Our machines run on 15 kW three-phase motors, at sites where the mains can't stand the current of a direct start. We need an enclosed star-delta motor starter that one fitter can hang on the wall beside the machine.

1. Volume: 2,000 a year.
2. Motor: 400 V, 50 Hz, 29 A, six leads brought out. It starts in star and changes to delta by itself after a time that can be set from 2 to 20 s. Star and delta must never be closed together. It needs overload protection, and must not restart by itself after a power cut.
3. Supply: up to 10 kA fault current, behind our 40 A gG fuses. IEC 60947, with 6 kV impulse withstand.
4. A handle on the front cuts the supply with 3 N m at most. How fast the contacts make and break must not depend on the hand. The handle must not reach off while a supply contact is still closed.
5. The door opens only at off. Off can be locked with three padlocks with 6 mm shackles. Whatever stays live at off is covered.
6. The start and stop buttons fit standard 22 mm holes (IEC 60947-5-1).
7. The door locks with our double-bit key (DIN 43668, size 3) and opens at least 120 degrees.
8. At most 350 mm wide and high, 260 mm out from the wall, and 12 kg.
9. IP65, in air from -20 to +40 °C.
10. Cables enter from below through three M25 glands: 6 mm² supply, 4 mm² motor leads.
11. A fitter can replace any main switch from the front with a screwdriver.
12. The maker is a switchgear works with its own sheet-metal shop. Its press brake stays set for one inside radius, 1.5 mm, and assembly is by hand at benches.

## Design

**What the brief fixes**

The line carries 29 A. In delta each winding carries 29/√3 = 16.7 A, so the isolator and its wires are sized for 29 A and the motor circuits for 17 A. The worst mechanical cases are a welded supply contact with someone forcing the handle to off, and a pull on the door while the power is on.

**Decisions**

1. **Two rows of devices on one removable plate.** Three contactors, a timer and control fuses take 204 mm with their end stops; the isolator and motor terminals take 126 mm. In a single row, with one pair of end stops, they need about 314 mm. A 350 mm box with a 30 mm sealing frame on each side has an opening of only 290 mm. Two rows fit a 234 mm plate, which passes a 240 mm opening in a 300 mm box.

2. **Depth 200 mm.** Wall, spacers, plate and rail take 19 mm. A contactor with its auxiliary block takes 122.5 mm, and the button contacts reach 52 mm back from the door's face. That leaves 6.5 mm.

3. **A folded steel box.** A moulded box of this face needs about 0.09 m² × 30 MPa = 2.7 MN of clamping force, and a large tool for only 2,000 shots a year. Laser and brake need no such tool, and steel carries the earth. Body sheet is 1.5 mm, the door 2 mm, all bent at 1.5 mm radius.

4. **Seal on a raised lip.** The box front folds into a gutter round the opening. A 6 mm foam ring on the door meets the lip across a 4 mm gap, so it is squeezed by a third. The four wall holes lie at 220 mm pitch, within the opening, so a driver reaches them straight from the front; membrane seals close them.

5. **The isolator stays in the box.** On the door, its three supply cables would flex at the hinge and stay live on an open door. Instead a 6 mm square shaft reaches forward to a slotted coupling behind the knob, and a funnel finds it as the door shuts.

6. **One contact set for all four switches.** A separate rotary isolator would need its own contacts, housing and arc chambers. Sharing them makes 8,000 housings and 48,000 main contacts a year, which suits moulds and press tools. Each pole breaks twice, with 3.5 mm at each gap. The copper bridge is narrowest at its waist, 5.6 × 1.5 mm: 29 A / 8.4 mm² = 3.5 A/mm².

7. **Springs make and break the supply.** A plain cam would move the contacts at the hand's speed. Here a latch wheel holds the contact carrier open while a sliding face cam charges a spring to about 85 N. At 72 degrees the ledges end, and the spring closes the contacts against 3 × 17 N of pole springs and 2 × 6.3 N of opening springs, 64 N together. What force it keeps after relaxing about 5 mm has to be worked out. Going off, the ledges hold the carrier shut back to 34 degrees. The cam rises 6.3 mm in 43 degrees, or 8.4 mm/rad, so charging takes 85 N × 8.4 mm = 0.7 N m before friction.

8. **A weld stops the handle.** Rigid ramps follow the springs and lift the carrier. If the weld holds, the knob stops about 20 degrees short of off. At the padlock slots' 28 mm radius that is an offset of 9.8 mm, so 10 mm slots no longer line up. The shaft's 16 mm cross pin also leaves the door's keyhole only within about 9 degrees of off.

9. **Star and delta exclude each other electrically.** Each coil is fed through the other contactor's closed auxiliary, whose slider is hooked to the moving carrier. The timer adds a 50 ms pause. The line contactor holds itself in, so a power cut drops everything until start is pressed.

10. **Contactor stroke 5 mm.** The contacts touch at 3.5 mm, and the last 1.5 mm loads their springs and allows for wear. A 0.15 mm gap in the core's middle leg lets the magnet release.

11. **Buttons held from behind.** A zinc fork grips flats on each 22 mm barrel. Its two pointed screws bite through the paint, which stops rotation and earths the metal bezel.

**Making**

- Box, door and plates: laser and brake, with corner reliefs and holes clear of bends. The box and door are welded, then powder coated; the mounting plate is galvanised sheet, left uncoated.
- Hinge leaves: laser, then curled on a multi-slide.
- Insulating parts, knob and latch wheel: injection moulded in glass-filled flame-retardant polyamide, with draft, and windows that let the core form hooks and ledges.
- Bezels, forks and lock insert: zinc die casting, then reaming or tapping.
- Button stems: turned brass.
- Contacts, bridges and arc chutes: stamped. Cores: stacked laminations with ground poles.
- Gaskets: steel-rule dies.
- Bought: rails, overload relay (14-23 A), timer (1-30 s), fuse holder, auxiliary and button contacts, terminals, O-rings, pins, studs and screws.

**Assembly**

1. Weld and coat the box and door.
2. Build the contactors and isolator on the bench: magnet or opening springs, carrier, housing, contacts, bridges, springs, arc chutes, hood.
3. Fit the auxiliary blocks, and the isolator's wheel, cam, spring, shaft and cover.
4. Screw the rails to the plate, clip on the devices, wire them and fit the supply shroud.
5. Fit the gland plate, then bolt the mounting plate onto its four studs.
6. Fit gasket, lock, buttons and handle to the door. Hang it and drive in the hinge pins.
7. Connect the door wires and earths; test sequence, insulation and interlock.

**Check against the brief**

1. Volume: the processes suit 2,000 a year; bench hours aren't worked out.
2. Sequence and restart: met by the circuit; the timer's 1-30 s covers 2-20 s. Overload: the relay covers 16.7 A, but a 20 s start has to be checked against its class 10 curve. Star and delta together: not ruled out yet. There is no mechanical interlock; I rely on the linked auxiliaries and the pause, which must be proven with a pole welded, or an interlock added.
3. Fault and impulse: to be tested. An open pole has 2 × 3.5 = 7 mm of air. Contactors may need replacing after a short circuit (type 1 coordination, still to be put to the buyer), since their contacts are pressed far more lightly than the isolator's.
4. Handle: to be tested. I estimate 1.6 N m with friction and 2.3 N m at worst. Snap action and the weld stop need trying on a welded pole.
5. Door interlock: met in shape, since the 16 mm pin can't pass the keyhole's 10 mm round at on; an unlocked door gives about 5 mm at the handle before the pin holds it. Its strength against a pull isn't shown: pin, cover screws and rail catch need a sum. Padlocks: met, with slots 6.7 mm high and over 9 mm wide. Two slots only 60 degrees apart would face each other with the handle 60 degrees from off, and let a padlock in while the supply is still on. So the three stand 110, 121 and 129 degrees apart: after the handle's full quarter turn a knob slot is still 20 degrees, or 9.8 mm, short of the next window, and they line up only at off. They are clear of the grip, and the lower two padlocks lean away from it. Live terminals: met; they sit under a screwed shroud with 9 mm cable slots.
6. Button holes: met, 22.4 mm after coating, within 22.3-22.7 mm.
7. Key: met, with size 3's 3 mm pin. Door: met, 137.6 degrees.
8. Size: met, 300 × 300 mm, and 229.5 mm deep with handle and wall seals. Mass: met, about 10 kg.
9. IP65: to be tested. Cold: to be tested at -20 °C on greased cam, gaskets and door wires. Heat: to be tested. An estimated 25 W / (0.33 m² × 5.5 W/m²K) gives a 14 K rise, so 54 °C inside. Supply wires run hotter still, so all wire is rated for 105 °C.
10. Glands: met, three holes of 25.3 mm after coating. Wire sizes: met; the isolator takes 10 mm², the motor terminals 6 mm².
11. Replacement: met; a screwdriver draws back each switch's sprung rail catch. The overload relay comes off before the line contactor. The isolator needs the upstream fuses out first.
12. Brake radius: met on every brake-bent part.

The thinnest margin is the contactor magnet. Hot and at 85% voltage I estimate 5 N of pull against 3.8 N of return springs, so that test comes first. Friction and the auxiliary's springs must still go into the sum; if it fails, the coil must grow.

design.py (build123d, millimetres) builds the pieces and their assembly, and ends with product, the parts list, where each made piece names the folder of its shop programs. Its other words: bodies: what moves as one, the first standing still; joins: how the copies of a body hold; joints: a tree, each at 0 in the pose drawn; stops: copies that meet at the end of a range; loops: pins that close a linkage; followers: pushed along until they touch; springs: their two ends; cables: drawn only; order: each copy with the way it comes from, and how far; show: about six seconds of the product at work; stands: false if it is held, hung or bolted down; mounted: what a wall, door or bench holds; along: threaded on before the wire is fixed; pushed: stays until it is moved on; yearly: how many are made in a year; spec: the ratings, loads, sizes and flows of such a product; tools: tool points with their payload. Part 1 of 2:

FILE: design.py
"""Enclosed star-delta motor starter with door-coupled isolator: 15 kW, 400 V, IP65."""

from contextlib import contextmanager
from math import acos, atan2, copysign, degrees, hypot, radians, tan

from build123d import *


CUT, CENTRE, DRAFT = Mode.SUBTRACT, [(0, 0)], 1

# Box: y runs back from the face of the door
SIZE, DEPTH, SHEET, BEND, SEAM, COAT = 300, 200, 1.5, 1.5, 0.1, 0.08
HALF, CORNER = SIZE / 2, SHEET + BEND
DOOR, DOOR_DEPTH, DOOR_SHEET, FRONT = 295, 16, 2, 20
OPENING, LIP, LIP_Y = 240, 7.5, 6  # gutter round the opening
FOAM, FOAM_INSIDE, FOAM_WIDTH, GLAND_FOAM, HANDLE_FOAM = 6, 241, 8, 3, 2  # closed-cell gaskets, squeezed by a third
WALL_HOLE, WALL_PITCH = 8.5, 220  # a driver reaches them straight through the opening
GLAND_PLATE, GLAND_WINDOW, GLAND_Y = (200, 100), (150, 50), 115
GLAND_HOLE, GLANDS = 25.3 + 2 * COAT, [(-50, 0), (0, 0), (50, 0)]  # IEC 62444 M25
GLAND_STUDS, FLANGE_HOLE = [(x, y) for x in (-90, 0, 90) for y in (-40, 40)], 13.5
PLATE, PLATE_SHEET, SPACER, SPACER_TUBE, STUD_HOLE = 234, 2, 8, (12, 1.5), 6.6  # mounting plate
PLATE_STUDS = [(x, y) for x in (-108, 108) for y in (-88, 88)]
STRIP_X, TIE_PITCH, TIE_HOLE, TIE_HOLE_Y, LOOP_Y, LOOP_Z = -112, 25, 5, 10, 60, 75  # door wiring
BODY_EARTHS, DOOR_EARTH, STUD_FLANGE = [(-80, 45), (-100, 45)], (-80, 60), 2

# Concealed hinges
HINGE_X, HINGE_Y, HINGE_Z = -140.8, 9, (70, 230)
LEAF, KNUCKLE_BORE, KNUCKLE, HINGE_LENGTH, HINGE_PLAY = 2, 4.2, 50, 120, (0.3, 1.2)  # play under and over the door's knuckle
HINGE_PIN, RIDGES = 4, 1.07  # grooved pins, over their ridges as a share of the diameter
CURL = (HINGE_PIN + LEAF) / 2
EDGE = (DOOR / 2 - DOOR_SHEET + HINGE_X, DOOR_DEPTH - HINGE_Y)
SWING = round(degrees(atan2(*EDGE) + acos(-HINGE_PIN / 2 / hypot(*EDGE))), 1)  # the door's edge meets the body leaf

# Door controls: z stands out of the door
BUTTONS, LOCK, HANDLE = [(-30, 200), (30, 200)], (105, HALF), (67.5, 90)
BARREL, BARREL_HOLE, LOCK_FLATS = 22, 22.4 + 2 * COAT, 20  # IEC 60947-5-1 22 mm device and hole
CORD, SQUEEZED, SEAL_ROOM = 2, 1.6, 27  # O-ring under each bezel and the lock
BEZEL, BEZEL_TOP, CAP, START_TOP, STOP_TOP, TRAVEL = 29, 13, 26, 13.5, 19, 4.5
BEZEL_FLOOR, WELL, GUIDE_END, CAP_SEAT, BLOCK_SEAT = 3.6, -9, -21, 4, -28
STEM, STEM_BORE, STEM_HEAD, STEM_TIP, GROOVE = 6, 6.1, (9, 2), (5, 6.5), (3.5, 2)
GROOVE_Z, BLOCK_SCREWS, JACK_SCREWS = -12.5, [(-9, -15.5), (9, 15.5)], [(0, -13.6), (0, 13.6)]
COLLAR, COLLAR_X, COLLAR_Z, WAIST, WAIST_Z = (34, 40), -3, (-4.1, -9.1), 17.6, (-2.1, -8)  # fork, and its flats on the barrel
LEAD_IN, GATE_STEP = (7.1, 1.5, 20), (0.5, 1.2)  # mouth, length and angle for the stem's O-ring; depth and height on the cap's skirt
HOLDER, HOLDER_TOP, LEGEND, LEGEND_Y = 30.5, 31, (27, 12, 0.5), 23.5
SPINDLE, SPINDLE_BORE, SQUARE, RING_SEAT = 10, 10.3, 7, 12.5  # lock insert and handle coupling
SHIELD, SHIELD_TIP, LOCK_TOP, KEY_WELL, KEY_FLOOR = (-18.5, 17), (5, 27.5), 5, 17.5, -3
KEY_PIN, KEY_BORE, KEY_SLOT, KEY_RIM = 3, 9.5, 3, 14.5  # DIN 43668 double bit, size 3
LOCK_CAM, CAM_REACH, CAM_WIDTH, CAM_Z, CAM_STOP, RAMP, RAMP_ANGLE = 4, 28, 15, -FRONT - SHEET, 2.5, 5.5, 25
RAMP_Y, RAMP_Z = -CAM_WIDTH / 2 - RAMP, LOCK_CAM - RAMP * tan(radians(RAMP_ANGLE))
INSERT_END, INSERT_DRILLED, INSERT_TAPPED, THREAD_END = CAM_Z - LOCK_CAM + 0.2, 15, 11, -1
HANDLE_PLATE, PLATE_TOP, COLLAR_TOP, KNOB, RIM_TOP, GRIP, GRIP_TOP = 65, 9, 17.7, 61, 20, 13.5, 28
PADLOCKS, PADLOCK_SLOT, PLATE_SLOTS, KNOB_SLOTS = (90, 219, 329), (10, 6.7), 29.2, 27.1  # angles, 110 or more apart so that they line up only at off; size for a 1/4 in shackle, radii
KNOB_FLOOR, SQUARE_TOP, KNOB_SEAT, SOCKET_END, CUP_SEAT, GASKET_SEAT = 7, 21, 23.5, -19, -5.5, 1.4  # the shaft may end 4 long or short
RIM_Z, PLATE_FLOOR, CUP_FLOOR, THRUST_Z, HANDLE_GASKET = COLLAR_TOP + 0.3, KNOB_FLOOR - 0.3, SOCKET_END - 0.5, -DOOR_SHEET - 0.2, HANDLE_PLATE - 5
HANDLE_SCREWS = [(x, y) for x in (-24, 24) for y in (-24, 24)]
PILOT, CLEAR, PEG, KNOB_STOPS = 2.4, 3.2, 4, 17  # holes for 2.9 tapping screws, stop pegs and their radius

# Switchgear: z stands out of the rail's lips
RAIL, RAIL_HEIGHT, RAIL_LENGTH, RAIL_Z, RAIL_SCREWS = 35, 7.5, 225, (208, HANDLE[1]), (-100, 0, 100)  # IEC 60715
RECESS, HOOK, HOOK_SLOT, HOOK_TIP, FOOT = 35.3, 30, 1.2, 16.3, 5  # IEC 60715 foot
CATCH_ARM, CATCH_Y, TAB, TAB_X = 20, -(RECESS + 2) / 2, 8, 11  # sprung catch and its release tab
RAIL_HOLES = [(x, z - HALF) for z in RAIL_Z for x in RAIL_SCREWS]
PLATE_Y = DEPTH - SHEET - SPACER - PLATE_SHEET
RAIL_Y = PLATE_Y - RAIL_HEIGHT
WIDTH, HEIGHT, WALL, CONTACTOR_BASE, ISOLATOR_BASE, CASE_PILOT = 45, 88, 2, 40, 13, 11
MODULE, TERMINAL, ROW_PLAY = 17.5, 8, 0.1
CASE_SCREWS, TOP_SCREWS, SHROUD_SCREW = [(0, 40), (0, -40)], [(18, 17), (-18, -17)], [(-18, 17)]
CORE, STACK, CORE_HEIGHT, CORE_BACK, CORE_LEG, CORE_WINDOW, CORE_PAD, RUBBER, REMANENCE_GAP = 50, 16, 22.5, 7, 12, 12, 28, 2, 0.15  # E cores
RING, RING_HOLE, RING_Y, RING_SHEET = (STACK + 3.2, 6.6), (STACK + 0.2, 3.6), 23.3, 1.5  # shading rings round half of each outer pole
RING_BAR, RING_DEPTH, STAKED = -(RING[1] + RING_HOLE[1]) / 4, 2, (2.05, 1.1)  # the bar that lies in the pole's undercut slot, and its section once staked
BOBBIN_FOOT, BOBBIN_TOP, FLANGE, LEAD_Y, COIL_SCREW = 11, 38, 34, 22, 49.5
FLANGE_Z, HOLD_DOWN = BOBBIN_TOP - 1.5, (18.2, 10)
STROKE, GAP, OVERRUN, LIFT = 5, 3.5, 5.6, 2.4  # carrier: contactor closed, at first touch, isolator closed; bridge's lift
POLE_FACE, GUSSET = WALL + RUBBER + CORE_HEIGHT, 3

# Three-pole contact set of contactors and isolator: z stands on the base's rim
PITCH, CONTACT, SCREW, SCREW_COLLAR, BRIDGE, TIP, DIMPLE = 14, (8.4, 24, 2), 4, (6, 1.6), (7.2, 26, 1.5), (5, 1), (2.2, 0.8)
POLES, SPRINGS, COIL_SCREWS = (-PITCH, 0, PITCH), [(-PITCH, 0), (PITCH, 0)], [(-PITCH, COIL_SCREW), (PITCH, COIL_SCREW)]
TIP_Y, CONTACT_Y, SCREW_Y, WIRE_ROOM = 10, 19, 25, 2
CELL, PALM, PALM_Y, SADDLE, LANE = (12, 10.2), (11.4, 11), 0.5, (11.2, 9.4, 1), 3.75  # a terminal takes 10 mm2 on each side of its screw
CONTACT_SIDE = [(CONTACT[0] / 2, CONTACT_Y - SCREW_Y - CONTACT[1] / 2), (CONTACT[0] / 2, PALM_Y - PALM[1] / 2), *[(PALM[0] / 2, PALM_Y + s * PALM[1] / 2) for s in (-1, 1)]]
CONTACT_OUTLINE, CONTACT_CORNER = CONTACT_SIDE + [(-x, y) for x, y in CONTACT_SIDE[::-1]], 0.7
PIN, PIN_Z, YOKE, SPRING_PEG, DECK, SEAT = 3, 8, 14, 3.5, 19.5, 26
WINDOW_PEG, DRIVER_HOLE = (3.5, 1.5), 6.5  # a bridge's spring slips in under its peg; ISO 8764 size 2 blade, 6 across
FINGER, CHEEK, SCREW_ROOM, VENT = (10.4, 5), 10, SEAT - DECK, 3.6
BRIDGE_WAIST, BRIDGE_ENTRY, BRIDGE_CORNER = (5.6, FINGER[1] + 0.5), 5, 0.35  # a bridge goes in this far above its seat
BRIDGE_SIDE = [(w / 2, s * h / 2) for s in (-1, 1) for w, h in (BRIDGE_WAIST, (BRIDGE[0], BRIDGE_WAIST[1]), BRIDGE[:2])[::s]]
BRIDGE_OUTLINE = BRIDGE_SIDE + [(-x, -y) for x, y in BRIDGE_SIDE]
CONTACT_TOP = SEAT + CONTACT[2]
BRIDGE_Z = CONTACT_TOP + GAP + 2 * TIP[1]
CHUTE, CHUTE_SHEET, CHUTE_Y, CHUTE_Z = (11.4, 10), 0.8, (7, 17.6), CONTACT_TOP + 2.5
WINDOW_TOP, HOOD, HOOD_TOP, COIL_ROOF = 44, 72, 49.5, 10

# On the hood: z stands on its top
NOSE, NOSE_X, LUG, LUG_X, LUG_Z, LUG_ANGLE = 12.5, 15, 2.4, 12, 7.5, 7.5  # the carrier's noses, and the lugs by which it is pushed and pulled
TOP_BOSS, LID, TOP_CASE, SPIGOT, COVER, SHROUD, SHROUD_Y = 13, 2.5, (44, 43), 8, 42.8, 24, 34
SHAFT, SHAFT_Z, SHAFT_LENGTH, SHAFT_PINS, HUB, HUB_TOP, WASHER = 6, 25, 85, (20, 80.5), 14, 49.5, (24, 15, 2.5)
WHEEL, DRUM, DRUM_TOP, WHEEL_FOOT, WINGS, WING_ANGLE, POST, POST_X, DISC = 2 * NOSE_X - 0.6, 23.4, 13, 0.1, (37, 9), 135, (3, 8), 16.6, (37.6, 3)
SNAP_ON, SNAP_OFF, LATCHED = 72, 34, (0.6, 5.2)  # angles at which the ledges let go; the carrier's travel on them and under them
LOBE = [(-9, 0), (1.5, 0), (6, 0.5), (36, 0.5), (79, 6.8), (99, 4.2), (100, 0)]  # angle, depth

# Springs: wire, outside diameter, fitted length
BUTTON_SPRING = (0.7, 8, CAP_SEAT - WELL)
RETURN_SPRING = (0.5, 6, CONTACTOR_BASE + YOKE - BOBBIN_TOP)
ISOLATOR_SPRING = (0.6, 7, ISOLATOR_BASE + YOKE - WALL)
CLOSING_SPRING = (1.8, 22, SHAFT_Z + SHAFT_PINS[0] - PIN / 2 - WASHER[2] - DRUM_TOP - DISC[1])
CONTACT_SPRING = (0.5, 5, WINDOW_TOP - BRIDGE_Z - BRIDGE[2])
POLE_SPRING = (0.7, 5.2, CONTACT_SPRING[2])


# Features

@contextmanager
def extruded(z0, z1, mode=Mode.ADD, draft=DRAFT, plane=Plane.XY):
    """Extrudes the sketch drawn inside it from z0 to z1, narrowing by the draft."""
    with BuildSketch(mode=Mode.PRIVATE) as sketch:
        yield
    way = (0, 0, abs(z1 - z0))
    prisms = [Solid.extrude_taper(f, way, draft) if draft else Solid.extrude(f, way) for f in sketch.faces()]
    add([plane.offset(z0) * (p if z1 > z0 else p.mirror(Plane.XY)) for p in prisms], mode=mode)


def pad(w, h, z0, z1, at=CENTRE, r=0, mode=Mode.ADD, draft=DRAFT, plane=Plane.XY):
    with extruded(z0, z1, mode, draft, plane), Locations(*at):
        RectangleRounded(w, h, r) if r else Rectangle(w, h)


def block(w, h, z0, z1, at=CENTRE, r=0, mode=Mode.ADD, plane=Plane.XY):
    pad(w, h, z0, z1, at, r, mode, 0, plane)


def boss(d, z0, z1, at=CENTRE, mode=Mode.ADD, draft=DRAFT, plane=Plane.XY):
    with extruded(z0, z1, mode, draft, plane), Locations(*at):
        Circle(d / 2)


def rod(d, z0, z1, at=CENTRE):
    boss(d, z0, z1, at, draft=0)


def hole(d, z0, z1, at=CENTRE, plane=Plane.XY):
    boss(d, z0, z1, at, CUT, 0, plane)


def folded(points, length, plane=Plane.XY, curl=0, t=SHEET, r=BEND):
    """Sheet bent along a centre line, which may end in a hinge's curl of the given radius."""
    with BuildLine(mode=Mode.PRIVATE) as line:
        FilletPolyline(*points, radius=r + t / 2)
        if curl:
            JernArc(points[-1], Vector(points[-1]) - Vector(points[-2]), curl, -280)
    with extruded(-length / 2, length / 2, draft=0, plane=plane):
        trace(line.edges(), t)


def tracks(inner, outer, root, tip, rows):
    """Two opposite cam tracks through rows of (angle, bottom, top), in a ring that is drafted from root to tip."""
    sections = [Plane.XZ.rotated((0, 0, a)) * Pos(outer / 2, (z0 + z1) / 2) * Rectangle(outer / 2, z1 - z0) for a, z0, z1 in rows]
    with BuildPart() as p:
        loft(sections, ruled=True)
        boss(outer, root, tip, mode=Mode.INTERSECT)
        boss(inner, tip, root, mode=CUT)
        add(p.part, rotation=(0, 0, 180))
    return p.part


def opposite(angle, radius):
    return [Rot(0, 0, a) * Pos(radius, 0) for a in (angle, angle + 180)]


def fourfold(x, y):
    return [(x, y), (-x, y), (-x, -y), (x, -y)]


def at_poles(*ys):
    return [(x, y) for y in ys for x in POLES]


def edges_at(z):
    return edges().filter_by_position(Axis.Z, z - 0.01, z + 0.01)


def top_edges():
    return faces().sort_by(Axis.Z)[-1].outer_wire().edges()


# Enclosure

SIDE, NECK = HALF - SHEET / 2, (OPENING + SHEET) / 2
GUTTER = [(SIDE, FRONT + SHEET / 2), (NECK, FRONT + SHEET / 2), (NECK, LIP_Y + SHEET / 2), (OPENING / 2 + LIP, LIP_Y + SHEET / 2)]


def notches(x0, x1, z0, z1, depth):
    """Cuts the four corners of a folded panel back from the front."""
    block(x1 - x0, z1 - z0, 0, -depth, fourfold((x0 + x1) / 2, (z0 + z1) / 2), mode=CUT, plane=Plane.XZ)


def make_shell():
    """Back and sides; roof and floor butt into the notches and the welds fill the corners."""
    side = [(SIDE, DEPTH - SHEET / 2), *GUTTER]
    with BuildPart() as p:
        folded([(-x, y) for x, y in side[::-1]] + side, SIZE)
        notches(0, HALF - CORNER, HALF - CORNER - SEAM, HALF, FRONT + CORNER)
        notches(0, OPENING / 2 + CORNER, OPENING / 2 + CORNER - SEAM, HALF, FRONT + CORNER)
        notches(0, HALF, OPENING / 2 + LIP, HALF, LIP_Y + CORNER)
        hole(WALL_HOLE, SHEET - DEPTH, -DEPTH, fourfold(WALL_PITCH / 2, WALL_PITCH / 2), Plane.XZ)
    return p.part


def make_roof():
    with BuildPart() as p:
        folded([(DEPTH - SHEET - SEAM, SIDE)] + [(y, z) for z, y in GUTTER], SIZE - 2 * (SHEET + SEAM), Plane.YZ)
        fillet(edges().filter_by(Axis.Z).group_by(Axis.Y)[-1], BEND)
        notches(HALF - CORNER - SEAM, HALF, 0, HALF, FRONT + CORNER)
        notches(OPENING / 2 + CORNER - SEAM, HALF, 0, HALF - CORNER, FRONT + CORNER)
        notches(OPENING / 2 - SEAM, HALF, 0, OPENING / 2 + CORNER, FRONT + CORNER)
    return p.part


def make_floor():
    with BuildPart() as p:
        add(make_roof(), rotation=(0, 180, 0))
        block(*GLAND_WINDOW, -HALF, SHEET - HALF, [(0, GLAND_Y)], 5, CUT)
    return p.part


def make_door():
    edge, corner = DOOR / 2, DOOR_SHEET + BEND
    with BuildPart() as p:
        block(DOOR, DOOR, 0, -DOOR_DEPTH, plane=Plane.XZ)
        block(DOOR - 2 * DOOR_SHEET, DOOR - 2 * DOOR_SHEET, -DOOR_SHEET, -DOOR_DEPTH, mode=CUT, plane=Plane.XZ)
        fillet(edges().group_by(Axis.Y)[1], BEND)
        fillet(edges().group_by(Axis.Y)[0], corner)
        notches(edge - corner, edge, edge - corner, edge, corner)  # bend reliefs
        notches(edge - DOOR_SHEET - 0.2, edge - DOOR_SHEET, edge - corner, edge, DOOR_DEPTH)
        hole(BARREL_HOLE, 0, -DOOR_SHEET, [(x, z - HALF) for x, z in BUTTONS], Plane.XZ)
        with extruded(0, -DOOR_SHEET, CUT, 0, Plane.XZ), Locations((LOCK[0], LOCK[1] - HALF)):
            Circle(BARREL_HOLE / 2)
            Rectangle(LOCK_FLATS + 0.4, BARREL_HOLE + 1, mode=Mode.INTERSECT)
        with extruded(0, -DOOR_SHEET, CUT, 0, Plane.XZ), Locations((HANDLE[0], HANDLE[1] - HALF)):
            Circle(SPINDLE / 2 + 0.5)
            with Locations(*HANDLE_SCREWS):
                Circle(CLEAR / 2 + 0.1)
        hole(4.8, -edge, edge, [(HINGE_X, HINGE_Y)])  # the hinge pins are driven through these
    return p.part


def make_door_gasket():
    with BuildPart() as p:
        block(FOAM_INSIDE + 2 * FOAM_WIDTH, FOAM_INSIDE + 2 * FOAM_WIDTH, 0, FOAM, r=4)
        block(FOAM_INSIDE, FOAM_INSIDE, 0, FOAM, r=2, mode=CUT)
    return p.part


def make_tie_strip():
    """On the hinge side only, since the lock takes the other side"""
    with BuildPart() as p:
        folded([(14, SHEET / 2), (0, SHEET / 2), (0, 16)], 8 * TIE_PITCH)
        hole(TIE_HOLE, -SHEET, SHEET, [(TIE_HOLE_Y, TIE_PITCH * (k - 3.5)) for k in range(8)], Plane.YZ)
    return p.part


def make_body_leaf():
    """Its two knuckles are curled tight to the pin."""
    crank, foot = 11.3, FRONT - HINGE_Y - LEAF / 2
    with BuildPart() as p:
        folded([(17.8, foot), (crank, foot), (crank, -CURL), (0, -CURL)], HINGE_LENGTH, curl=CURL, t=LEAF, r=LEAF)
        block(9.4, 2 * HINGE_Y, -KNUCKLE / 2 - HINGE_PLAY[0], KNUCKLE / 2 + HINGE_PLAY[1], mode=CUT)
    return p.part


def make_door_leaf():
    foot, curl = DOOR_SHEET + LEAF / 2 - HINGE_Y, (KNUCKLE_BORE + LEAF) / 2
    with BuildPart() as p:
        folded([(10, foot), (-curl, foot), (-curl, 0)], KNUCKLE, curl=curl, t=LEAF, r=LEAF)
    return p.part


def make_gland_plate():
    with BuildPart() as p:
        block(*GLAND_PLATE, 0, PLATE_SHEET, r=6)
        hole(GLAND_HOLE, 0, PLATE_SHEET, GLANDS)
        hole(STUD_HOLE, 0, PLATE_SHEET, GLAND_STUDS)
    return p.part


def make_gland_gasket():
    with BuildPart() as p:
        block(*GLAND_PLATE, 0, GLAND_FOAM, r=6)
        block(*GLAND_WINDOW, 0, GLAND_FOAM, r=5, mode=CUT)
        hole(FLANGE_HOLE, 0, GLAND_FOAM, GLAND_STUDS)  # the plate is bolted down on the studs' flanges
    return p.part


def make_mounting_plate():
    with BuildPart() as p:
        block(PLATE, PLATE, 0, PLATE_SHEET)
        block(32, 32, 0, PLATE_SHEET, fourfold(PLATE / 2, PLATE / 2), mode=CUT)  # clear of the wall screws
        fillet(edges().filter_by(Axis.Z), 5)
        hole(STUD_HOLE, 0, PLATE_SHEET, PLATE_STUDS)
        hole(5.5, 0, PLATE_SHEET, RAIL_HOLES)
    return p.part


def tube(outside, bore, length):
    with BuildPart() as p:
        rod(outside, 0, length)
        hole(bore, 0, length)
    return p.part


def make_spacer():
    return tube(SPACER_TUBE[0], SPACER_TUBE[0] - 2 * SPACER_TUBE[1], SPACER)


def make_spring(wire, outside, length):
    return tube(outside, outside - 2 * wire, length)


# Quarter-turn lock

def make_lock_housing():
    end = CAM_Z + 0.2
    with BuildSketch() as shield:
        with BuildLine():
            for x in SHIELD:
                ThreePointArc(SHIELD_TIP, (x, 0), (SHIELD_TIP[0], -SHIELD_TIP[1]))
        make_face()
        fillet(vertices(), 4)
    with BuildPart() as p:
        with extruded(0, LOCK_TOP, draft=3):
            add(shield)
        fillet(top_edges(), 1.5)
        with extruded(0, LOCK_TOP - WALL, CUT):
            add(shield)
            offset(amount=-WALL)
        boss(SEAL_ROOM, LOCK_TOP - WALL, SQUEEZED)
        rod(BARREL, SQUEEZED, end - CAM_STOP)  # M22 x 1.5
        pad(4, BARREL, end - CAM_STOP, SQUEEZED, [(s * (LOCK_FLATS / 2 + 1.8), 0) for s in (-1, 1)], mode=CUT, draft=0.5)
        block(30, 30, end - CAM_STOP, end, [(15 - CAM_WIDTH / 2 - 0.05,) * 2], CAM_WIDTH / 2 - 1, CUT)  # leaves the cam's stop
        boss(KEY_WELL, LOCK_TOP, KEY_FLOOR, mode=CUT)
        boss(16.6, end - CAM_STOP, KEY_FLOOR - 4.5, mode=CUT)
        boss(13, KEY_FLOOR - 4.5, end)  # guides the insert right up to the cam
        hole(RING_SEAT, KEY_FLOOR, KEY_FLOOR - 2)
        boss(SPINDLE_BORE, KEY_FLOOR, end, mode=CUT, draft=0.5)
    return p.part


def make_lock_insert():
    """The key's barrel goes over the pin, and its bits into the slots between the two crescents."""
    floor, top = KEY_FLOOR + 1.5, LOCK_TOP - 0.5
    with BuildPart() as p:
        boss(KEY_RIM, floor, top)
        boss(KEY_BORE, top, floor, mode=CUT, draft=2)
        pad(KEY_SLOT, KEY_WELL, top, floor, mode=CUT, draft=2)
        boss(KEY_PIN, floor, top, draft=2)
        boss(KEY_WELL - 1, KEY_FLOOR, floor)
        boss(SPINDLE, KEY_FLOOR, CAM_Z, draft=0.5)
        pad(SQUARE, SQUARE, CAM_Z, INSERT_END, r=1)
        boss(3, INSERT_END, KEY_FLOOR - 2, mode=CUT)
        hole(3.3, INSERT_END, INSERT_END + INSERT_DRILLED)
        hole(4, INSERT_END, INSERT_END + INSERT_TAPPED)  # M4
    return p.part


def make_lock_cam():
    with BuildPart() as p:
        with extruded(0, LOCK_CAM, draft=0):
            Rectangle(CAM_REACH, CAM_WIDTH, align=(Align.MIN, Align.CENTER))
            fillet(vertices().group_by(Axis.X)[-1].sort_by(Axis.Y)[-1], 4)
            Circle(CAM_WIDTH / 2)
        with extruded(CAM_REACH - 12, CAM_REACH, draft=0, plane=Plane.YZ):  # the ramp draws the door onto its gasket
            Polygon((RAMP_Y, 0), (RAMP_Y + RAMP, 0), (RAMP_Y + RAMP, LOCK_CAM), (RAMP_Y, RAMP_Z), align=None)
        block(SQUARE + 0.2, SQUARE + 0.2, 0, LOCK_CAM, r=1, mode=CUT)
    return p.part


# Pushbuttons

def make_bezel():
    with BuildPart() as p:
        boss(BEZEL, SQUEEZED, BEZEL_TOP)
        fillet(top_edges(), 0.6)
        boss(BARREL + 0.1, SQUEEZED, WELL - WALL, draft=0.5)
        block(BARREL, 4, *WAIST_Z, [(0, s * (WAIST / 2 + 2)) for s in (-1, 1)], mode=CUT)
        boss(11, WELL - WALL, GUIDE_END)
        boss(CAP + 0.7, BEZEL_TOP, BEZEL_FLOOR, mode=CUT)
        boss(14.5, BEZEL_FLOOR, WELL, mode=CUT, draft=2)
        fillet(edges_at(WELL) + edges_at(WELL - WALL), 0.5)
        hole(STEM_BORE, WELL, GUIDE_END)
        boss(LEAD_IN[0], GUIDE_END, GUIDE_END + LEAD_IN[1], mode=CUT, draft=LEAD_IN[2])
    return p.part


def button_cap(top, edge):
    skirt = BEZEL_FLOOR + TRAVEL
    with BuildPart() as p:
        boss(CAP, skirt + GATE_STEP[1], top)
        fillet(top_edges(), edge)
        boss(CAP - 2 * GATE_STEP[0], skirt + GATE_STEP[1], skirt)  # keeps the gate's vestige clear of the bezel
        boss(CAP - 3, skirt, top - WALL, mode=CUT)
        boss(9.4, top - WALL, CAP_SEAT)
        fillet(edges_at(top - WALL), 0.5)
        hole(STEM_TIP[0] - 0.1, CAP_SEAT, CAP_SEAT + STEM_TIP[1])
        boss(STEM_TIP[0] - 0.1, CAP_SEAT + STEM_TIP[1], top - WALL, mode=CUT)
    return p.part


def make_start_cap():
    return button_cap(START_TOP, 0.6)


def make_stop_cap():
    return button_cap(STOP_TOP, 1.2)


def make_button_stem():
    with BuildPart() as p:
        rod(STEM_HEAD[0], GUIDE_END - STEM_HEAD[1], GUIDE_END)
        rod(STEM, GUIDE_END, GROOVE_Z - GROOVE[1] / 2)
        rod(GROOVE[0], GUIDE_END, CAP_SEAT)
        rod(STEM, GROOVE_Z + GROOVE[1] / 2, CAP_SEAT)
        rod(STEM_TIP[0], CAP_SEAT, CAP_SEAT + STEM_TIP[1])  # knurled
        chamfer(top_edges(), 0.5)
    return p.part


def make_button_collar():
    """A fork on the barrel's flats, whose pillars carry the contact block. Two pointed screws bite into the door,
    which earths the button and keeps it from turning, and jack the fork back until the barrel sits in its recess."""
    with BuildPart() as p:
        pad(*COLLAR, *COLLAR_Z, [(COLLAR_X, 0)], 4)
        pad(2 * BARREL, WAIST + 0.4, *COLLAR_Z[::-1], [(BARREL / 2 - 0.4, 0)], 6, CUT)
        hole(BARREL + 0.3, WAIST_Z[1], COLLAR_Z[1])
        boss(8, COLLAR_Z[1], BLOCK_SEAT, BLOCK_SCREWS)
        boss(4.8, COLLAR_Z[0], BLOCK_SEAT + 8, BLOCK_SCREWS, CUT, 1.5)
        boss(PILOT + 0.2, BLOCK_SEAT, BLOCK_SEAT + 8, BLOCK_SCREWS, CUT)
        hole(3, *COLLAR_Z, JACK_SCREWS)  # M3
    return p.part


def make_legend_holder():
    with BuildPart() as p:
        with extruded(0, SQUEEZED, draft=0):
            Rectangle(HOLDER, HOLDER_TOP, align=(Align.CENTER, Align.MIN))
            fillet(vertices().group_by(Axis.Y)[-1], 1)
            Circle(HOLDER / 2)
        hole(SEAL_ROOM, 0, SQUEEZED)
        block(LEGEND[0] + 0.2, LEGEND[1] + 0.2, SQUEEZED - LEGEND[2], SQUEEZED, [(0, LEGEND_Y)], 0.5, CUT)
    return p.part


def make_legend():
    with BuildPart() as p:
        block(*LEGEND[:2], 0, LEGEND[2], r=0.5)
    return p.part


# Isolator handle

def padlock_slots(z0, radius, mode=CUT):
    with extruded(z0, PLATE_TOP + PADLOCK_SLOT[1], mode, 2):
        with Locations(*[Rot(0, 0, a) * Pos(radius, 0) for a in PADLOCKS]):
            Rectangle(8, PADLOCK_SLOT[0])
        Circle(radius + 1.4, mode=Mode.INTERSECT)
        Circle(radius - 2.5, mode=CUT)


def stop_slots(radius, start, z0, z1):
    """Two slots in which pegs run a quarter turn clockwise."""
    with extruded(z0, z1, CUT, 0):
        for a in (start, start + 180):
            SlotArc(Edge.make_circle(radius, start_angle=a - 89.5, end_angle=a - 0.5), PEG + 0.4)


def make_handle_plate():
    with BuildPart() as p:
        pad(HANDLE_PLATE, HANDLE_PLATE, 0, PLATE_TOP, r=3, draft=2)
        fillet(top_edges(), 1)
        pad(HANDLE_PLATE - 3.6, HANDLE_PLATE - 3.6, 0, PLATE_TOP - WALL, r=1.5, mode=CUT)
        boss(KNOB - 0.5, PLATE_TOP, COLLAR_TOP)
        boss(KNOB - 2, PLATE_TOP - WALL, PLATE_FLOOR - WALL)
        boss(17, PLATE_FLOOR - WALL, GASKET_SEAT)
        boss(6.6, PLATE_TOP - WALL, GASKET_SEAT, HANDLE_SCREWS)
        boss(KNOB - 4.4, COLLAR_TOP, PLATE_FLOOR, mode=CUT)
        hole(PILOT, GASKET_SEAT, PLATE_TOP - 1, HANDLE_SCREWS)
        hole(SPINDLE_BORE, GASKET_SEAT, PLATE_FLOOR)
        hole(RING_SEAT, PLATE_FLOOR - 2, PLATE_FLOOR)
        stop_slots(KNOB_STOPS, 90, PLATE_FLOOR - WALL, PLATE_FLOOR)
        padlock_slots(PLATE_FLOOR - WALL, PLATE_SLOTS)
    return p.part


def make_handle_gasket():
    with BuildPart() as p:
        block(HANDLE_GASKET, HANDLE_GASKET, 0, HANDLE_FOAM, r=2)
        hole(SPINDLE + 1, 0, HANDLE_FOAM)
        hole(CLEAR, 0, HANDLE_FOAM, HANDLE_SCREWS)
    return p.part


def make_knob():
    dish, flare, g = KNOB - 5, 10.5, GRIP / 2
    end = dish / 2 - 1.2
    with BuildPart() as p:
        boss(KNOB, RIM_Z, RIM_TOP)
        boss(dish, RIM_Z, KNOB_FLOOR)
        boss(dish - 3, RIM_TOP, KNOB_FLOOR + WALL, mode=CUT)
        fillet(edges_at(RIM_TOP), 1.4)
        with extruded(KNOB_FLOOR + WALL, GRIP_TOP):  # grip, flared at the pointer end
            Polygon((end, -g), (end, g), (-11, g), (1.6 - end, flare), (-end, 4), (-end, -4), (1.6 - end, -flare), (-11, -g), align=None)
            fillet(vertices().group_by(Axis.X)[-2], 60)
            fillet(vertices().group_by(Axis.X)[-1], 2)
        with extruded(-flare, flare, CUT, 0, Plane.XZ):
            Polygon((-end, RIM_TOP), (-20, GRIP_TOP), (-end, GRIP_TOP), align=None)
        fillet(top_edges(), 0.8)
        pad(19.6, GRIP - 2 * WALL, KNOB_FLOOR, GRIP_TOP - WALL, [(15, 0)], mode=CUT)
        with extruded(KNOB_FLOOR, GRIP_TOP - WALL, CUT):
            Polygon((-5.2, WALL - g), (-5.2, g - WALL), (-11, g - WALL), (-18.6, g), (-18.6, -g), (-11, WALL - g), align=None)
        with extruded(GRIP_TOP, KNOB_FLOOR + WALL, CUT):  # pointer window
            Polygon((-20.5, -6.5), (-20.5, 6.5), (-25, 7.8), (-25, -7.8), align=None)
        boss(PEG, KNOB_FLOOR, KNOB_FLOOR - 2.3, [(0, KNOB_STOPS), (0, -KNOB_STOPS)])
        pad(SQUARE + 0.1, SQUARE + 0.1, KNOB_FLOOR, SQUARE_TOP, r=1, mode=CUT, draft=0.5)
        boss(6.2, GRIP_TOP, KNOB_SEAT, mode=CUT)
        hole(CLEAR, SQUARE_TOP, KNOB_SEAT)
        padlock_slots(KNOB_FLOOR, KNOB_SLOTS)
    return p.part


def keyhole(d, slot, length, z0, z1, mode=CUT):
    boss(d, z0, z1, mode=mode, draft=0.5)
    pad(length, slot, z0, z1, r=1, mode=mode, draft=0.5)


def make_coupling():
    """Its square turns with the knob; its slotted socket takes the shaft's cross pin as the door shuts."""
    with BuildPart() as p:
        keyhole(14, 8, 21, THRUST_Z, SOCKET_END, Mode.ADD)
        boss(SPINDLE + 0.1, THRUST_Z, KNOB_FLOOR - 0.1, draft=0.5)
        pad(SQUARE, SQUARE, KNOB_FLOOR - 0.1, SQUARE_TOP, r=1, draft=0.5)
        keyhole(9.6, PIN + 0.5, 17.2, SOCKET_END, THRUST_Z - WALL)
        chamfer(faces().sort_by(Axis.Z)[0].inner_wires()[0].edges(), 0.9)
        boss(5, THRUST_Z - WALL, KNOB_FLOOR - 2, mode=CUT)
        boss(PILOT, SQUARE_TOP, KNOB_FLOOR + 1, mode=CUT, draft=0.5)
    return p.part


def make_interlock_cup():
    """Its funnel finds the shaft, whose cross pin passes the keyhole only at off."""
    mouth = CUP_FLOOR - WALL - 2.5
    with BuildPart() as p:
        pad(56, 56, -DOOR_SHEET, -DOOR_SHEET - WALL, r=4)
        boss(7, -DOOR_SHEET - WALL, CUP_SEAT, HANDLE_SCREWS)
        boss(28, -DOOR_SHEET - WALL, CUP_FLOOR - WALL)
        boss(24, -DOOR_SHEET, CUP_FLOOR, mode=CUT)
        fillet(edges_at(CUP_FLOOR) + edges_at(CUP_FLOOR - WALL), 0.8)
        boss(22, CUP_FLOOR - WALL, mouth)
        boss(15, mouth, CUP_FLOOR - WALL + 0.5, mode=CUT, draft=45)
        keyhole(10, PIN + 2.4, 18.4, mouth, CUP_FLOOR)
        hole(CLEAR, -DOOR_SHEET, CUP_SEAT, HANDLE_SCREWS)
    return p.part


def make_shaft():
    with BuildPart() as p:
        block(SHAFT, SHAFT, 0, SHAFT_LENGTH)
        hole(PIN, -SHAFT, SHAFT, [(0, z) for z in SHAFT_PINS], Plane.YZ)
    return p.part


# Contactors and isolator

def rail_foot(width, hook):
    """IEC 60715 foot: two ribs, with hooks whose lead-ins ride over the rail's lips."""
    pad(width, WALL, 0, -FOOT, [(0, s * (RECESS + WALL) / 2) for s in (-1, 1)])
    with extruded(-hook / 2, hook / 2, draft=0, plane=Plane.YZ):
        root = RECESS / 2 + 0.2
        Polygon((root, -FOOT), (root, -HOOK_SLOT), (HOOK_TIP, -HOOK_SLOT), (HOOK_TIP, -HOOK_SLOT - 0.5), align=None)
        mirror(about=Plane.YZ)


def switch_base(top):
    """Its lower hook sits at the end of a sprung arm, which a screwdriver in the tab draws back."""
    slot = HOOK + 3.2
    with BuildPart() as p:
        pad(WIDTH, HEIGHT, top, 0, r=3)
        pad(WIDTH - 2 * WALL, HEIGHT - 2 * WALL, top, WALL, r=1.5, mode=CUT)
        boss(6.6, WALL, top, CASE_SCREWS, draft=0.5)
        boss(PILOT + 0.1, top, top - CASE_PILOT, CASE_SCREWS, CUT, 0.5)
        rail_foot(WIDTH - 3, HOOK)
        block(HOOK + 1, 1.7, 0, WALL, [(0, RECESS / 2 - 0.85)], mode=CUT)  # window over the fixed hook
        block(slot, 1.7, 0, WALL, [(0, CATCH_Y + s * 1.85) for s in (-1, 1)], mode=CUT)  # frees the arm
        pad(1.6, WALL + 1, -FOOT, WALL, [(HOOK / 2 + 0.8, CATCH_Y)], mode=CUT)
        pad(CATCH_ARM, 2, -FOOT, 0, [((CATCH_ARM - slot) / 2, CATCH_Y + 1.9)], mode=CUT)
        pad(TAB + 4.4, 30, 2 * WALL, 0, [(TAB_X, -35)], mode=CUT)
        block(TAB, 32, -1, WALL, [(TAB_X, CATCH_Y - 16)])
        block(4.5, 1.5, -1, WALL, [(TAB_X, CATCH_Y - 29)], mode=CUT)
    return p.part


def make_contactor_base():
    with BuildPart() as p:
        add(switch_base(CONTACTOR_BASE))
        boss(3.6, 0, CONTACTOR_BASE - CASE_PILOT, CASE_SCREWS, CUT, 0.5)
        pad(1.5, 24, WALL, BOBBIN_FOOT - 1, [(s * (STACK / 2 + 0.85), 0) for s in (-1, 1)])  # ribs beside the core
        pad(12, 1.4, WALL, WALL + 1.4, [(0, s * (CORE_PAD / 2 + 0.8)) for s in (-1, 1)])  # beside its pad
        pad(3.6, 1.4, WALL, BOBBIN_FOOT + 1.2, fourfold(18.6, FLANGE / 2 + 0.75), draft=0.5)  # and beside the bobbin
        block(11, 6, FLANGE_Z, CONTACTOR_BASE, [(x, HEIGHT / 2 - 1) for x, _ in SPRINGS], mode=CUT)
    return p.part


def make_isolator_base():
    with BuildPart() as p:
        add(switch_base(ISOLATOR_BASE))
        boss(PEG, WALL, ISOLATOR_BASE + YOKE - SPRING_PEG - OVERRUN, SPRINGS)  # spring guides and carrier stops
        pad(HOOK + 6, WALL, WALL, 3 * WALL, [(-3, CATCH_Y)])  # deepens the arm against a pull on the interlocked door
    return p.part


def make_core_pad():
    with BuildPart() as p:
        block(STACK, CORE_PAD, 0, RUBBER, r=1)
    return p.part


def e_core(height):
    with BuildPart() as p:
        block(STACK, CORE, 0, height)
        block(STACK, CORE_WINDOW, CORE_BACK, height, [(0, s * (CORE_LEG + CORE_WINDOW) / 2) for s in (-1, 1)], mode=CUT)
    return p.part


def make_fixed_core(height=CORE_HEIGHT):
    slots, floor = [(0, s * (RING_Y + RING_BAR)) for s in (-1, 1)], CORE_HEIGHT - RING_DEPTH
    with BuildPart() as p:
        add(e_core(height))
        block(STACK, RING_SHEET + 0.1, floor, height, slots, mode=CUT)
        block(STACK, STAKED[0], floor, floor + STAKED[1], slots, mode=CUT)
    return p.part


def make_moving_core(height=CORE_HEIGHT):
    with BuildPart() as p:
        add(e_core(height))
        chamfer(edges_at(CORE_BACK).filter_by(Axis.X).sort_by(Axis.Y)[1:3], GUSSET)  # the flux passes the pin's hole through these
        hole(PIN + 0.3, -STACK, STACK, [(0, YOKE - PIN_Z)], Plane.YZ)
        block(STACK, CORE_LEG, CORE_HEIGHT - REMANENCE_GAP, height, mode=CUT)  # so that it drops out
    return p.part


def make_shading_ring(staked=True):
    with BuildPart() as p:
        block(*RING, 0, RING_SHEET, r=1)
        block(*RING_HOLE, 0, RING_SHEET, r=0.3, mode=CUT)
        if staked:
            block(STACK - 1, STAKED[0], STAKED[1], RING_SHEET, [(0, RING_BAR)], mode=CUT)
            block(STACK - 1, STAKED[0], 0, STAKED[1], [(0, RING_BAR)])
    return p.part


def make_bobbin():
    """Its two arms carry the coil terminals out between base and housing."""
    palms = [(x, y + PALM_Y) for x, y in COIL_SCREWS]
    with BuildPart() as p:
        for s in (-1, 1):
            pad(FLANGE, 1.3, 0, s * (STACK / 2 + 11), [(0, BOBBIN_FOOT + 0.65), (0, FLANGE_Z + 0.35)], draft=0.5, plane=Plane.YZ)
            pad(CORE_LEG + 3, FLANGE_Z - BOBBIN_FOOT, 0, s * (STACK / 2 + 1.5), [(0, (FLANGE_Z + BOBBIN_FOOT + 1) / 2)], draft=0.5, plane=Plane.YZ)
        block(2 * PITCH + 10.8, FLANGE, FLANGE_Z, BOBBIN_TOP)
        block(10.8, 30, FLANGE_Z, CONTACTOR_BASE, [(x, FLANGE / 2 + 15) for x, _ in SPRINGS])
        block(PALM[0] + 2.6, PALM[1] + 1.6, FLANGE_Z, CONTACTOR_BASE, [(x, y + 0.5) for x, y in palms])
        block(2.4, 3, BOBBIN_TOP, CONTACTOR_BASE, fourfold(*HOLD_DOWN))
        boss(9.2, FLANGE_Z, BOBBIN_TOP - SCREW_ROOM - 1.3, COIL_SCREWS)
        boss(PEG, BOBBIN_TOP, BOBBIN_TOP + SPRING_PEG, SPRINGS)
        block(CONTACT[0] + 0.2, CONTACT[1] + 0.2, BOBBIN_TOP, CONTACTOR_BASE, [(x, y - SCREW_Y + CONTACT_Y) for x, y in COIL_SCREWS], mode=CUT)
        block(PALM[0] + 0.2, PALM[1] + 0.4, BOBBIN_TOP, CONTACTOR_BASE, [(x, y - 0.1) for x, y in palms], mode=CUT)
        boss(3, CONTACTOR_BASE, FLANGE_Z, [(x, LEAD_Y) for x, _ in SPRINGS], CUT)
        boss(SCREW_COLLAR[0] + 0.4, BOBBIN_TOP, BOBBIN_TOP - SCREW_ROOM, COIL_SCREWS, CUT)
        pad(STACK + 0.8, CORE_LEG + 0.8, BOBBIN_TOP, BOBBIN_FOOT, mode=CUT, draft=0.5)
    return p.part


def make_coil():
    with BuildPart() as p:
        block(STACK + 17, CORE_LEG + 17, BOBBIN_FOOT + 1.3, BOBBIN_TOP - 1.8, r=7)
        block(STACK + 3, CORE_LEG + 3, BOBBIN_FOOT, BOBBIN_TOP, mode=CUT)
    return p.part


def make_carrier():
    """A yoke with two cheeks for the moving core, and three fingers whose windows hold the sprung bridges.
    The lugs of its two noses hook into an auxiliary block, or run in the isolator's latch wheel."""
    top, side, spread = WINDOW_TOP + 3, PITCH + FINGER[0] / 2, tan(radians(LUG_ANGLE))
    yoke, entry = DECK - WALL - YOKE, BRIDGE_Z + BRIDGE_ENTRY
    with BuildPart() as p:
        block(side - LUG_X, FINGER[1], top, HOOD_TOP - 0.2, [((side + LUG_X) / 2, 0)])
        with extruded(NOSE_X, side, draft=0, plane=Plane.YZ), Locations((0, HOOD_TOP + NOSE / 2 - 2.5)):
            SlotOverall(NOSE + 5, FINGER[1], rotation=90)
        with extruded(HOOD_TOP + LUG_Z, HOOD_TOP + LUG_Z + LUG, draft=0):
            Polygon(*[(x, s * x * spread) for x, s in ((LUG_X, 1), (LUG_X, -1), (NOSE_X, -1), (NOSE_X, 1))], align=None)
        mirror(about=Plane.YZ)
        for s in (-1, 1):
            pad(2 * side, yoke, 0, s * 4, [(0, YOKE + yoke / 2)], plane=Plane.XZ)
            pad(1.8, 11, 0, s * 4, [(x * (CHEEK - 0.9), YOKE - 4.5) for x in (-1, 1)], plane=Plane.XZ)
        block(*FINGER, YOKE + 1, top, at_poles(0))
        block(BRIDGE[0] + 0.4, 6, entry - 0.2, entry + BRIDGE[2] + 0.2, at_poles(0), mode=CUT)
        block(BRIDGE_WAIST[0] + 0.3, 6, BRIDGE_Z, WINDOW_TOP, at_poles(0), mode=CUT)
        rod(WINDOW_PEG[0], WINDOW_TOP - WINDOW_PEG[1], WINDOW_TOP, at_poles(0))
        rod(PEG, YOKE - SPRING_PEG, YOKE + 1, SPRINGS)
        hole(PIN, -CHEEK, CHEEK, [(0, PIN_Z)], Plane.YZ)
    return p.part


def terminal_rooms(screws, floor, ceiling, mode=CUT):
    """A cell that cages each saddle, a lane on each side of the post that holds the contact down, and a mouth."""
    def outward(step, across=(0,)):
        return [(x + u, y + copysign(step, y)) for x, y in screws for u in across]

    pad(*CELL, floor, ceiling, screws, 1, mode)
    pad(CELL[0] - 2 * LANE, 4, floor, floor + 5, outward(5.8, (-LANE, LANE)), mode=mode)
    pad(CELL[0], 5, floor, floor + 6, outward(9.6), mode=mode)


def make_contact_housing():
    """A trough under each contact vents its arc chamber along the mounting plate, away from the operator."""
    inner = CONTACT_Y - CONTACT[1] / 2 - 1.5
    length, middle = HOOD / 2 - inner, (HOOD / 2 + inner) / 2
    with BuildPart() as p:
        pad(WIDTH, HEIGHT, 0, DECK, r=3)
        pad(CELL[0] + 3.6, CELL[1] + 2 * WALL, 0, COIL_ROOF + WALL, COIL_SCREWS, 1.5)  # over the coil terminals
        pad(CELL[0] + 3.6, 20, 0, 8, COIL_SCREWS, 1.5)
        pad(WIDTH - 2 * WALL, HEIGHT - 2 * WALL, 0, DECK - WALL, r=1.5, mode=CUT)
        terminal_rooms(COIL_SCREWS, 0, COIL_ROOF)
        hole(DRIVER_HOLE, COIL_ROOF, COIL_ROOF + WALL, COIL_SCREWS)
        boss(6.6, DECK - WALL, 0, CASE_SCREWS, draft=0.5)
        pad(5.6, 1.6, DECK - WALL, 0, fourfold(*HOLD_DOWN), draft=0.5)  # hold bobbin and fixed core down against the magnet's pull
        boss(CLEAR + 0.4, DECK, 0, CASE_SCREWS, CUT, 0.5)
        pad(CELL[0], length, DECK, CONTACT_TOP, at_poles(middle, -middle), 1)
        pad(CHUTE[0] + 0.2, 8, CONTACT_TOP, CHUTE_Z, at_poles(TIP_Y + 2, -TIP_Y - 2))  # the arc chutes stand on these
        pad(CONTACT[0] + 0.4, CONTACT[1] + 0.4, CHUTE_Z, SEAT, at_poles(CONTACT_Y, -CONTACT_Y), mode=CUT)
        block(WIDTH, PALM[1] + 0.4, SEAT, CONTACT_TOP, [(0, s * (SCREW_Y + PALM_Y)) for s in (-1, 1)], mode=CUT)
        pad(SCREW_COLLAR[0] + 0.4, 2 * SCREW_Y + CELL[1], CONTACT_TOP, DECK, at_poles(0), 1, CUT)
        pad(VENT, HOOD + 1, CONTACT_TOP, DECK, at_poles(0), mode=CUT)
        block(FINGER[0] + 0.5, FINGER[1] + 0.5, DECK - WALL, DECK, at_poles(0), mode=CUT)
    return p.part


def hood_rooms(mode=CUT):
    """For each pole: a channel, an arc chamber and two terminals."""
    pad(CELL[0] + 0.4, HOOD + 1.5, DECK, CONTACT_TOP, at_poles(0), mode=mode)
    pad(CELL[0], 2 * CHUTE_Y[1] + 0.6, CONTACT_TOP, HOOD_TOP - WALL, at_poles(0), 1, mode)
    terminal_rooms(at_poles(SCREW_Y, -SCREW_Y), CONTACT_TOP, HOOD_TOP - WALL, mode)


def make_arc_hood():
    ceiling, side = HOOD_TOP - WALL, PITCH + FINGER[0] / 2
    with BuildPart() as p:
        pad(WIDTH - 0.8, HEIGHT - 0.8, DECK, DECK + LID, r=2.6)
        pad(WIDTH - 0.8, HOOD, DECK, CONTACT_TOP + 8, r=1.5)
        pad(WIDTH - 0.8, HOOD - 7.4, DECK, HOOD_TOP, r=1.5)
        boss(6.4, HOOD_TOP, HOOD_TOP + TOP_BOSS, TOP_SCREWS + SHROUD_SCREW)
        boss(SPIGOT - 0.3, HOOD_TOP, HOOD_TOP + 3)  # bearing and stops of the latch wheel
        boss(SPIGOT - 4, HOOD_TOP + 3, HOOD_TOP, mode=CUT)
        pad(3.6, 3, HOOD_TOP, HOOD_TOP + 4, [at * Pos(0, s * (WINGS[1] / 2 + 1.52)) for a, s in ((WING_ANGLE, 1), (WING_ANGLE - 90, -1)) for at in opposite(a, POST_X)])
        hood_rooms()
        pad(1.9, 1.4, ceiling, CHUTE_Z, [(x + u, v) for x in POLES for u, v in fourfold(CHUTE[0] / 2 - 0.2, CHUTE_Y[0] - 0.7)], draft=0.5)  # keep the arc chutes
        pad(1.6, 3.6, ceiling, CHUTE_Z + CHUTE[1] + 0.1, at_poles(CHUTE_Y[1], -CHUTE_Y[1]))
        hole(DRIVER_HOLE, ceiling, HOOD_TOP, at_poles(SCREW_Y, -SCREW_Y))
        block(side - LUG_X + 0.5, FINGER[1] + 0.4, ceiling, HOOD_TOP, opposite(0, (side + LUG_X) / 2), mode=CUT)
        boss(PILOT, HOOD_TOP + TOP_BOSS, HOOD_TOP + 1, TOP_SCREWS + SHROUD_SCREW, CUT, 0.5)
        hole(CLEAR, DECK, DECK + LID, CASE_SCREWS)
    return p.part


def make_arc_chute():
    """A steel U round each pair of tips, which draws the arc off them, splits and cools it, and shields the hood."""
    x, back = (CHUTE[0] - CHUTE_SHEET) / 2, CHUTE_Y[1] - CHUTE_SHEET / 2
    with BuildPart() as p:
        folded([(-x, CHUTE_Y[0]), (-x, back), (x, back), (x, CHUTE_Y[0])], CHUTE[1], t=CHUTE_SHEET, r=CHUTE_SHEET)
    return p.part

def make_fixed_contact():
    with BuildPart() as p:
        with extruded(0, CONTACT[2], draft=0):
            Polygon(*CONTACT_OUTLINE, align=None)
            fillet(vertices(), CONTACT_CORNER)
        rod(SCREW_COLLAR[0], 0, -SCREW_COLLAR[1])
        hole(SCREW, -SCREW_COLLAR[1], CONTACT[2])  # M4
    return p.part


def make_bridge():
    """Its waist runs in the carrier's window."""
    with BuildPart() as p:
        with extruded(0, BRIDGE[2], draft=0):
            Polygon(*BRIDGE_OUTLINE, align=None)
            fillet(vertices(), BRIDGE_CORNER)
        rod(DIMPLE[0], BRIDGE[2], BRIDGE[2] + DIMPLE[1])  # half-sheared spring seat
        hole(DIMPLE[0], 0, DIMPLE[1])
    return p.part


def make_contact_tip():
    with BuildPart() as p:
        rod(TIP[0], 0, TIP[1])
    return p.part


def make_isolator_cam():
    """It turns with the latch wheel, and slides on it against the closing spring. While the carrier is latched open, the lobes
    climb its noses and charge the spring; past their crests they pull the handle on to its stop. Greased."""
    lobes = tracks(2 * NOSE_X + 1, DISC[0] - 0.4, DRUM_TOP, 0, [(a, NOSE - depth, DRUM_TOP) for a, depth in LOBE])
    with BuildPart() as p:
        boss(DISC[0], DRUM_TOP, DRUM_TOP + DISC[1])
        add(lobes)
        boss(HUB + 4, DRUM_TOP, DRUM_TOP + 8)
        boss(HUB + 0.4, DRUM_TOP, DRUM_TOP + 8, mode=CUT, draft=0.5)
        block(POST[0] + 3, POST[1] + 0.3, DRUM_TOP, DRUM_TOP + DISC[1], opposite(WING_ANGLE, POST_X + 1), 0.5, CUT)
    return p.part


def wheel_rooms(more=0, mode=CUT):
    """The hollows of drum and wings, and the windows under the ledges and the closing ramps."""
    ceiling = DRUM_TOP - WALL
    boss(DRUM - 3 + more, WHEEL_FOOT, ceiling + more, mode=mode)
    pad(WINGS[0] - 2 * WALL + more, WINGS[1] - 2 * WALL + more, WHEEL_FOOT, ceiling + more, [Rot(0, 0, WING_ANGLE)], mode=mode)
    pad(8, 8.6 + more, WHEEL_FOOT, LUG_Z - 2.1 + more, opposite((SNAP_OFF + SNAP_ON) / 2, LUG_X), mode=mode)
    pad(8, 6.8 + more, WHEEL_FOOT, ceiling + 3 * more, opposite(90, LUG_X), mode=mode)


def make_latch_wheel(drilled=True):
    """Its ledges hold the carrier open up to SNAP_ON, and shut back to SNAP_OFF, so that springs make and break whatever the hand's speed.
    Rigid ramps follow up both ways: they tear a welded contact open, or stop the handle 20 degrees short of off."""
    on, under = LUG_Z - LATCHED[0], LUG_Z + LUG - LATCHED[1]
    first, last, foot = SNAP_OFF + LUG_ANGLE, SNAP_ON - LUG_ANGLE, WHEEL_FOOT
    ramps = [tracks(DRUM - 2, WHEEL, foot, LUG_Z, [(first, under, on - 0.8), (first + 8, under, on), (last - 6, under, on), (last, under + 0.4, on)]),
             tracks(DRUM - 2, WHEEL, foot, LUG_Z, [(-12, foot, LUG_Z - 0.2), (1 - LUG_ANGLE, foot, LUG_Z - 0.2), (SNAP_OFF + 2 - LUG_ANGLE, foot, LUG_Z - OVERRUN - 0.2)]),
             tracks(DRUM - 2, WHEEL, DRUM_TOP, foot, [(SNAP_ON - 1 + LUG_ANGLE, LUG_Z + LUG + 0.5, DRUM_TOP), (89 + LUG_ANGLE, under, DRUM_TOP), (102, under, DRUM_TOP)])]
    with BuildPart() as p:
        boss(DRUM, foot, DRUM_TOP)
        pad(*WINGS, foot, DRUM_TOP, [Rot(0, 0, WING_ANGLE)], 1.5)
        wheel_rooms()
        add(ramps)
        pad(*POST, DRUM_TOP, DRUM_TOP + 11, opposite(WING_ANGLE, POST_X), 0.5, draft=0.5)  # drive the cam
        boss(HUB, DRUM_TOP, foot, draft=0.5)
        boss(HUB, DRUM_TOP, HUB_TOP, draft=0.5)
        boss(SPIGOT, foot, SHAFT_Z - WALL, mode=CUT, draft=0.5)
        pad(SHAFT + 0.55, SHAFT + 0.55, HUB_TOP, SHAFT_Z, mode=CUT, draft=0.5)
        if drilled:
            hole(PIN, -HUB, HUB, [(0, SHAFT_Z + SHAFT_PINS[0])], Plane.YZ)
    return p.part


def make_cam_cover():
    """It is the upper bearing of the latch wheel, and takes its thrust."""
    ceiling = HUB_TOP + WHEEL_FOOT
    with BuildPart() as p:
        boss(COVER, TOP_BOSS, 0.2)
        boss(COVER, TOP_BOSS, ceiling + LID)
        with extruded(TOP_BOSS, TOP_BOSS + LID):
            SlotCenterPoint((0, 0), TOP_SCREWS[0], 8)
        boss(COVER - 3, 0.2, ceiling, mode=CUT)
        boss(HUB + 3.4, ceiling, ceiling - 2.5)
        hole(HUB - 0.3, ceiling - 2.5, ceiling)
        hole(SHAFT + 3.5, ceiling, ceiling + LID)
        hole(CLEAR, TOP_BOSS, TOP_BOSS + LID, TOP_SCREWS)
    return p.part


def shroud_rooms(mode=CUT):
    """Its hollow, the room of the hood, a window under the ear, and three slots for the supply cables."""
    rim = DECK + LID - HOOD_TOP + 0.2
    pad(WIDTH - 4.4, SHROUD - 3.6, rim, TOP_BOSS, [(0, SHROUD_Y)], 1, mode)
    pad(WIDTH + 2, HOOD + 0.6, rim, 0.2, mode=mode)
    pad(12, 14, 0, TOP_BOSS, [(x, y + 1.5) for x, y in SHROUD_SCREW], mode=mode)
    pad(9, 6, rim, rim + 14, at_poles(SHROUD_Y + SHROUD / 2), mode=mode)


def make_supply_shroud():
    """It covers the screws and mouths of the terminals that stay live at off."""
    with BuildPart() as p:
        pad(WIDTH - 0.8, SHROUD, DECK + LID - HOOD_TOP + 0.2, TOP_BOSS + LID, [(0, SHROUD_Y)], 2.5)
        shroud_rooms()
        block(6.4, 13, TOP_BOSS, TOP_BOSS + LID, [(x, y + 3) for x, y in SHROUD_SCREW], 3)
        hole(COVER + 0.6, TOP_BOSS, TOP_BOSS + LID)
        hole(CLEAR, TOP_BOSS, TOP_BOSS + LID, SHROUD_SCREW)
    return p.part


# Bought units; their terminals by name: x, y, z

# Auxiliary contacts 53-54 and 63-64 close with their contactor, 71-72 and 81-82 open
AUX_TERMINALS = {f"{n + end}": (x, s * TOP_CASE[1] / 2, 25) for n, x in ((53, -12), (63, -4), (71, 4), (81, 12)) for end, s in ((0, 1), (1, -1))}
TIMER_TERMINALS = {"A1": (-4, 45, 30), "A2": (4, 45, 30), "17": (0, 45, 18), "18": (-4, -45, 30), "28": (4, -45, 30)}
FUSE_TERMINALS = {"1": (-9, 40, 22), "3": (9, 40, 22), "2": (-9, -40, 22), "4": (9, -40, 22)}
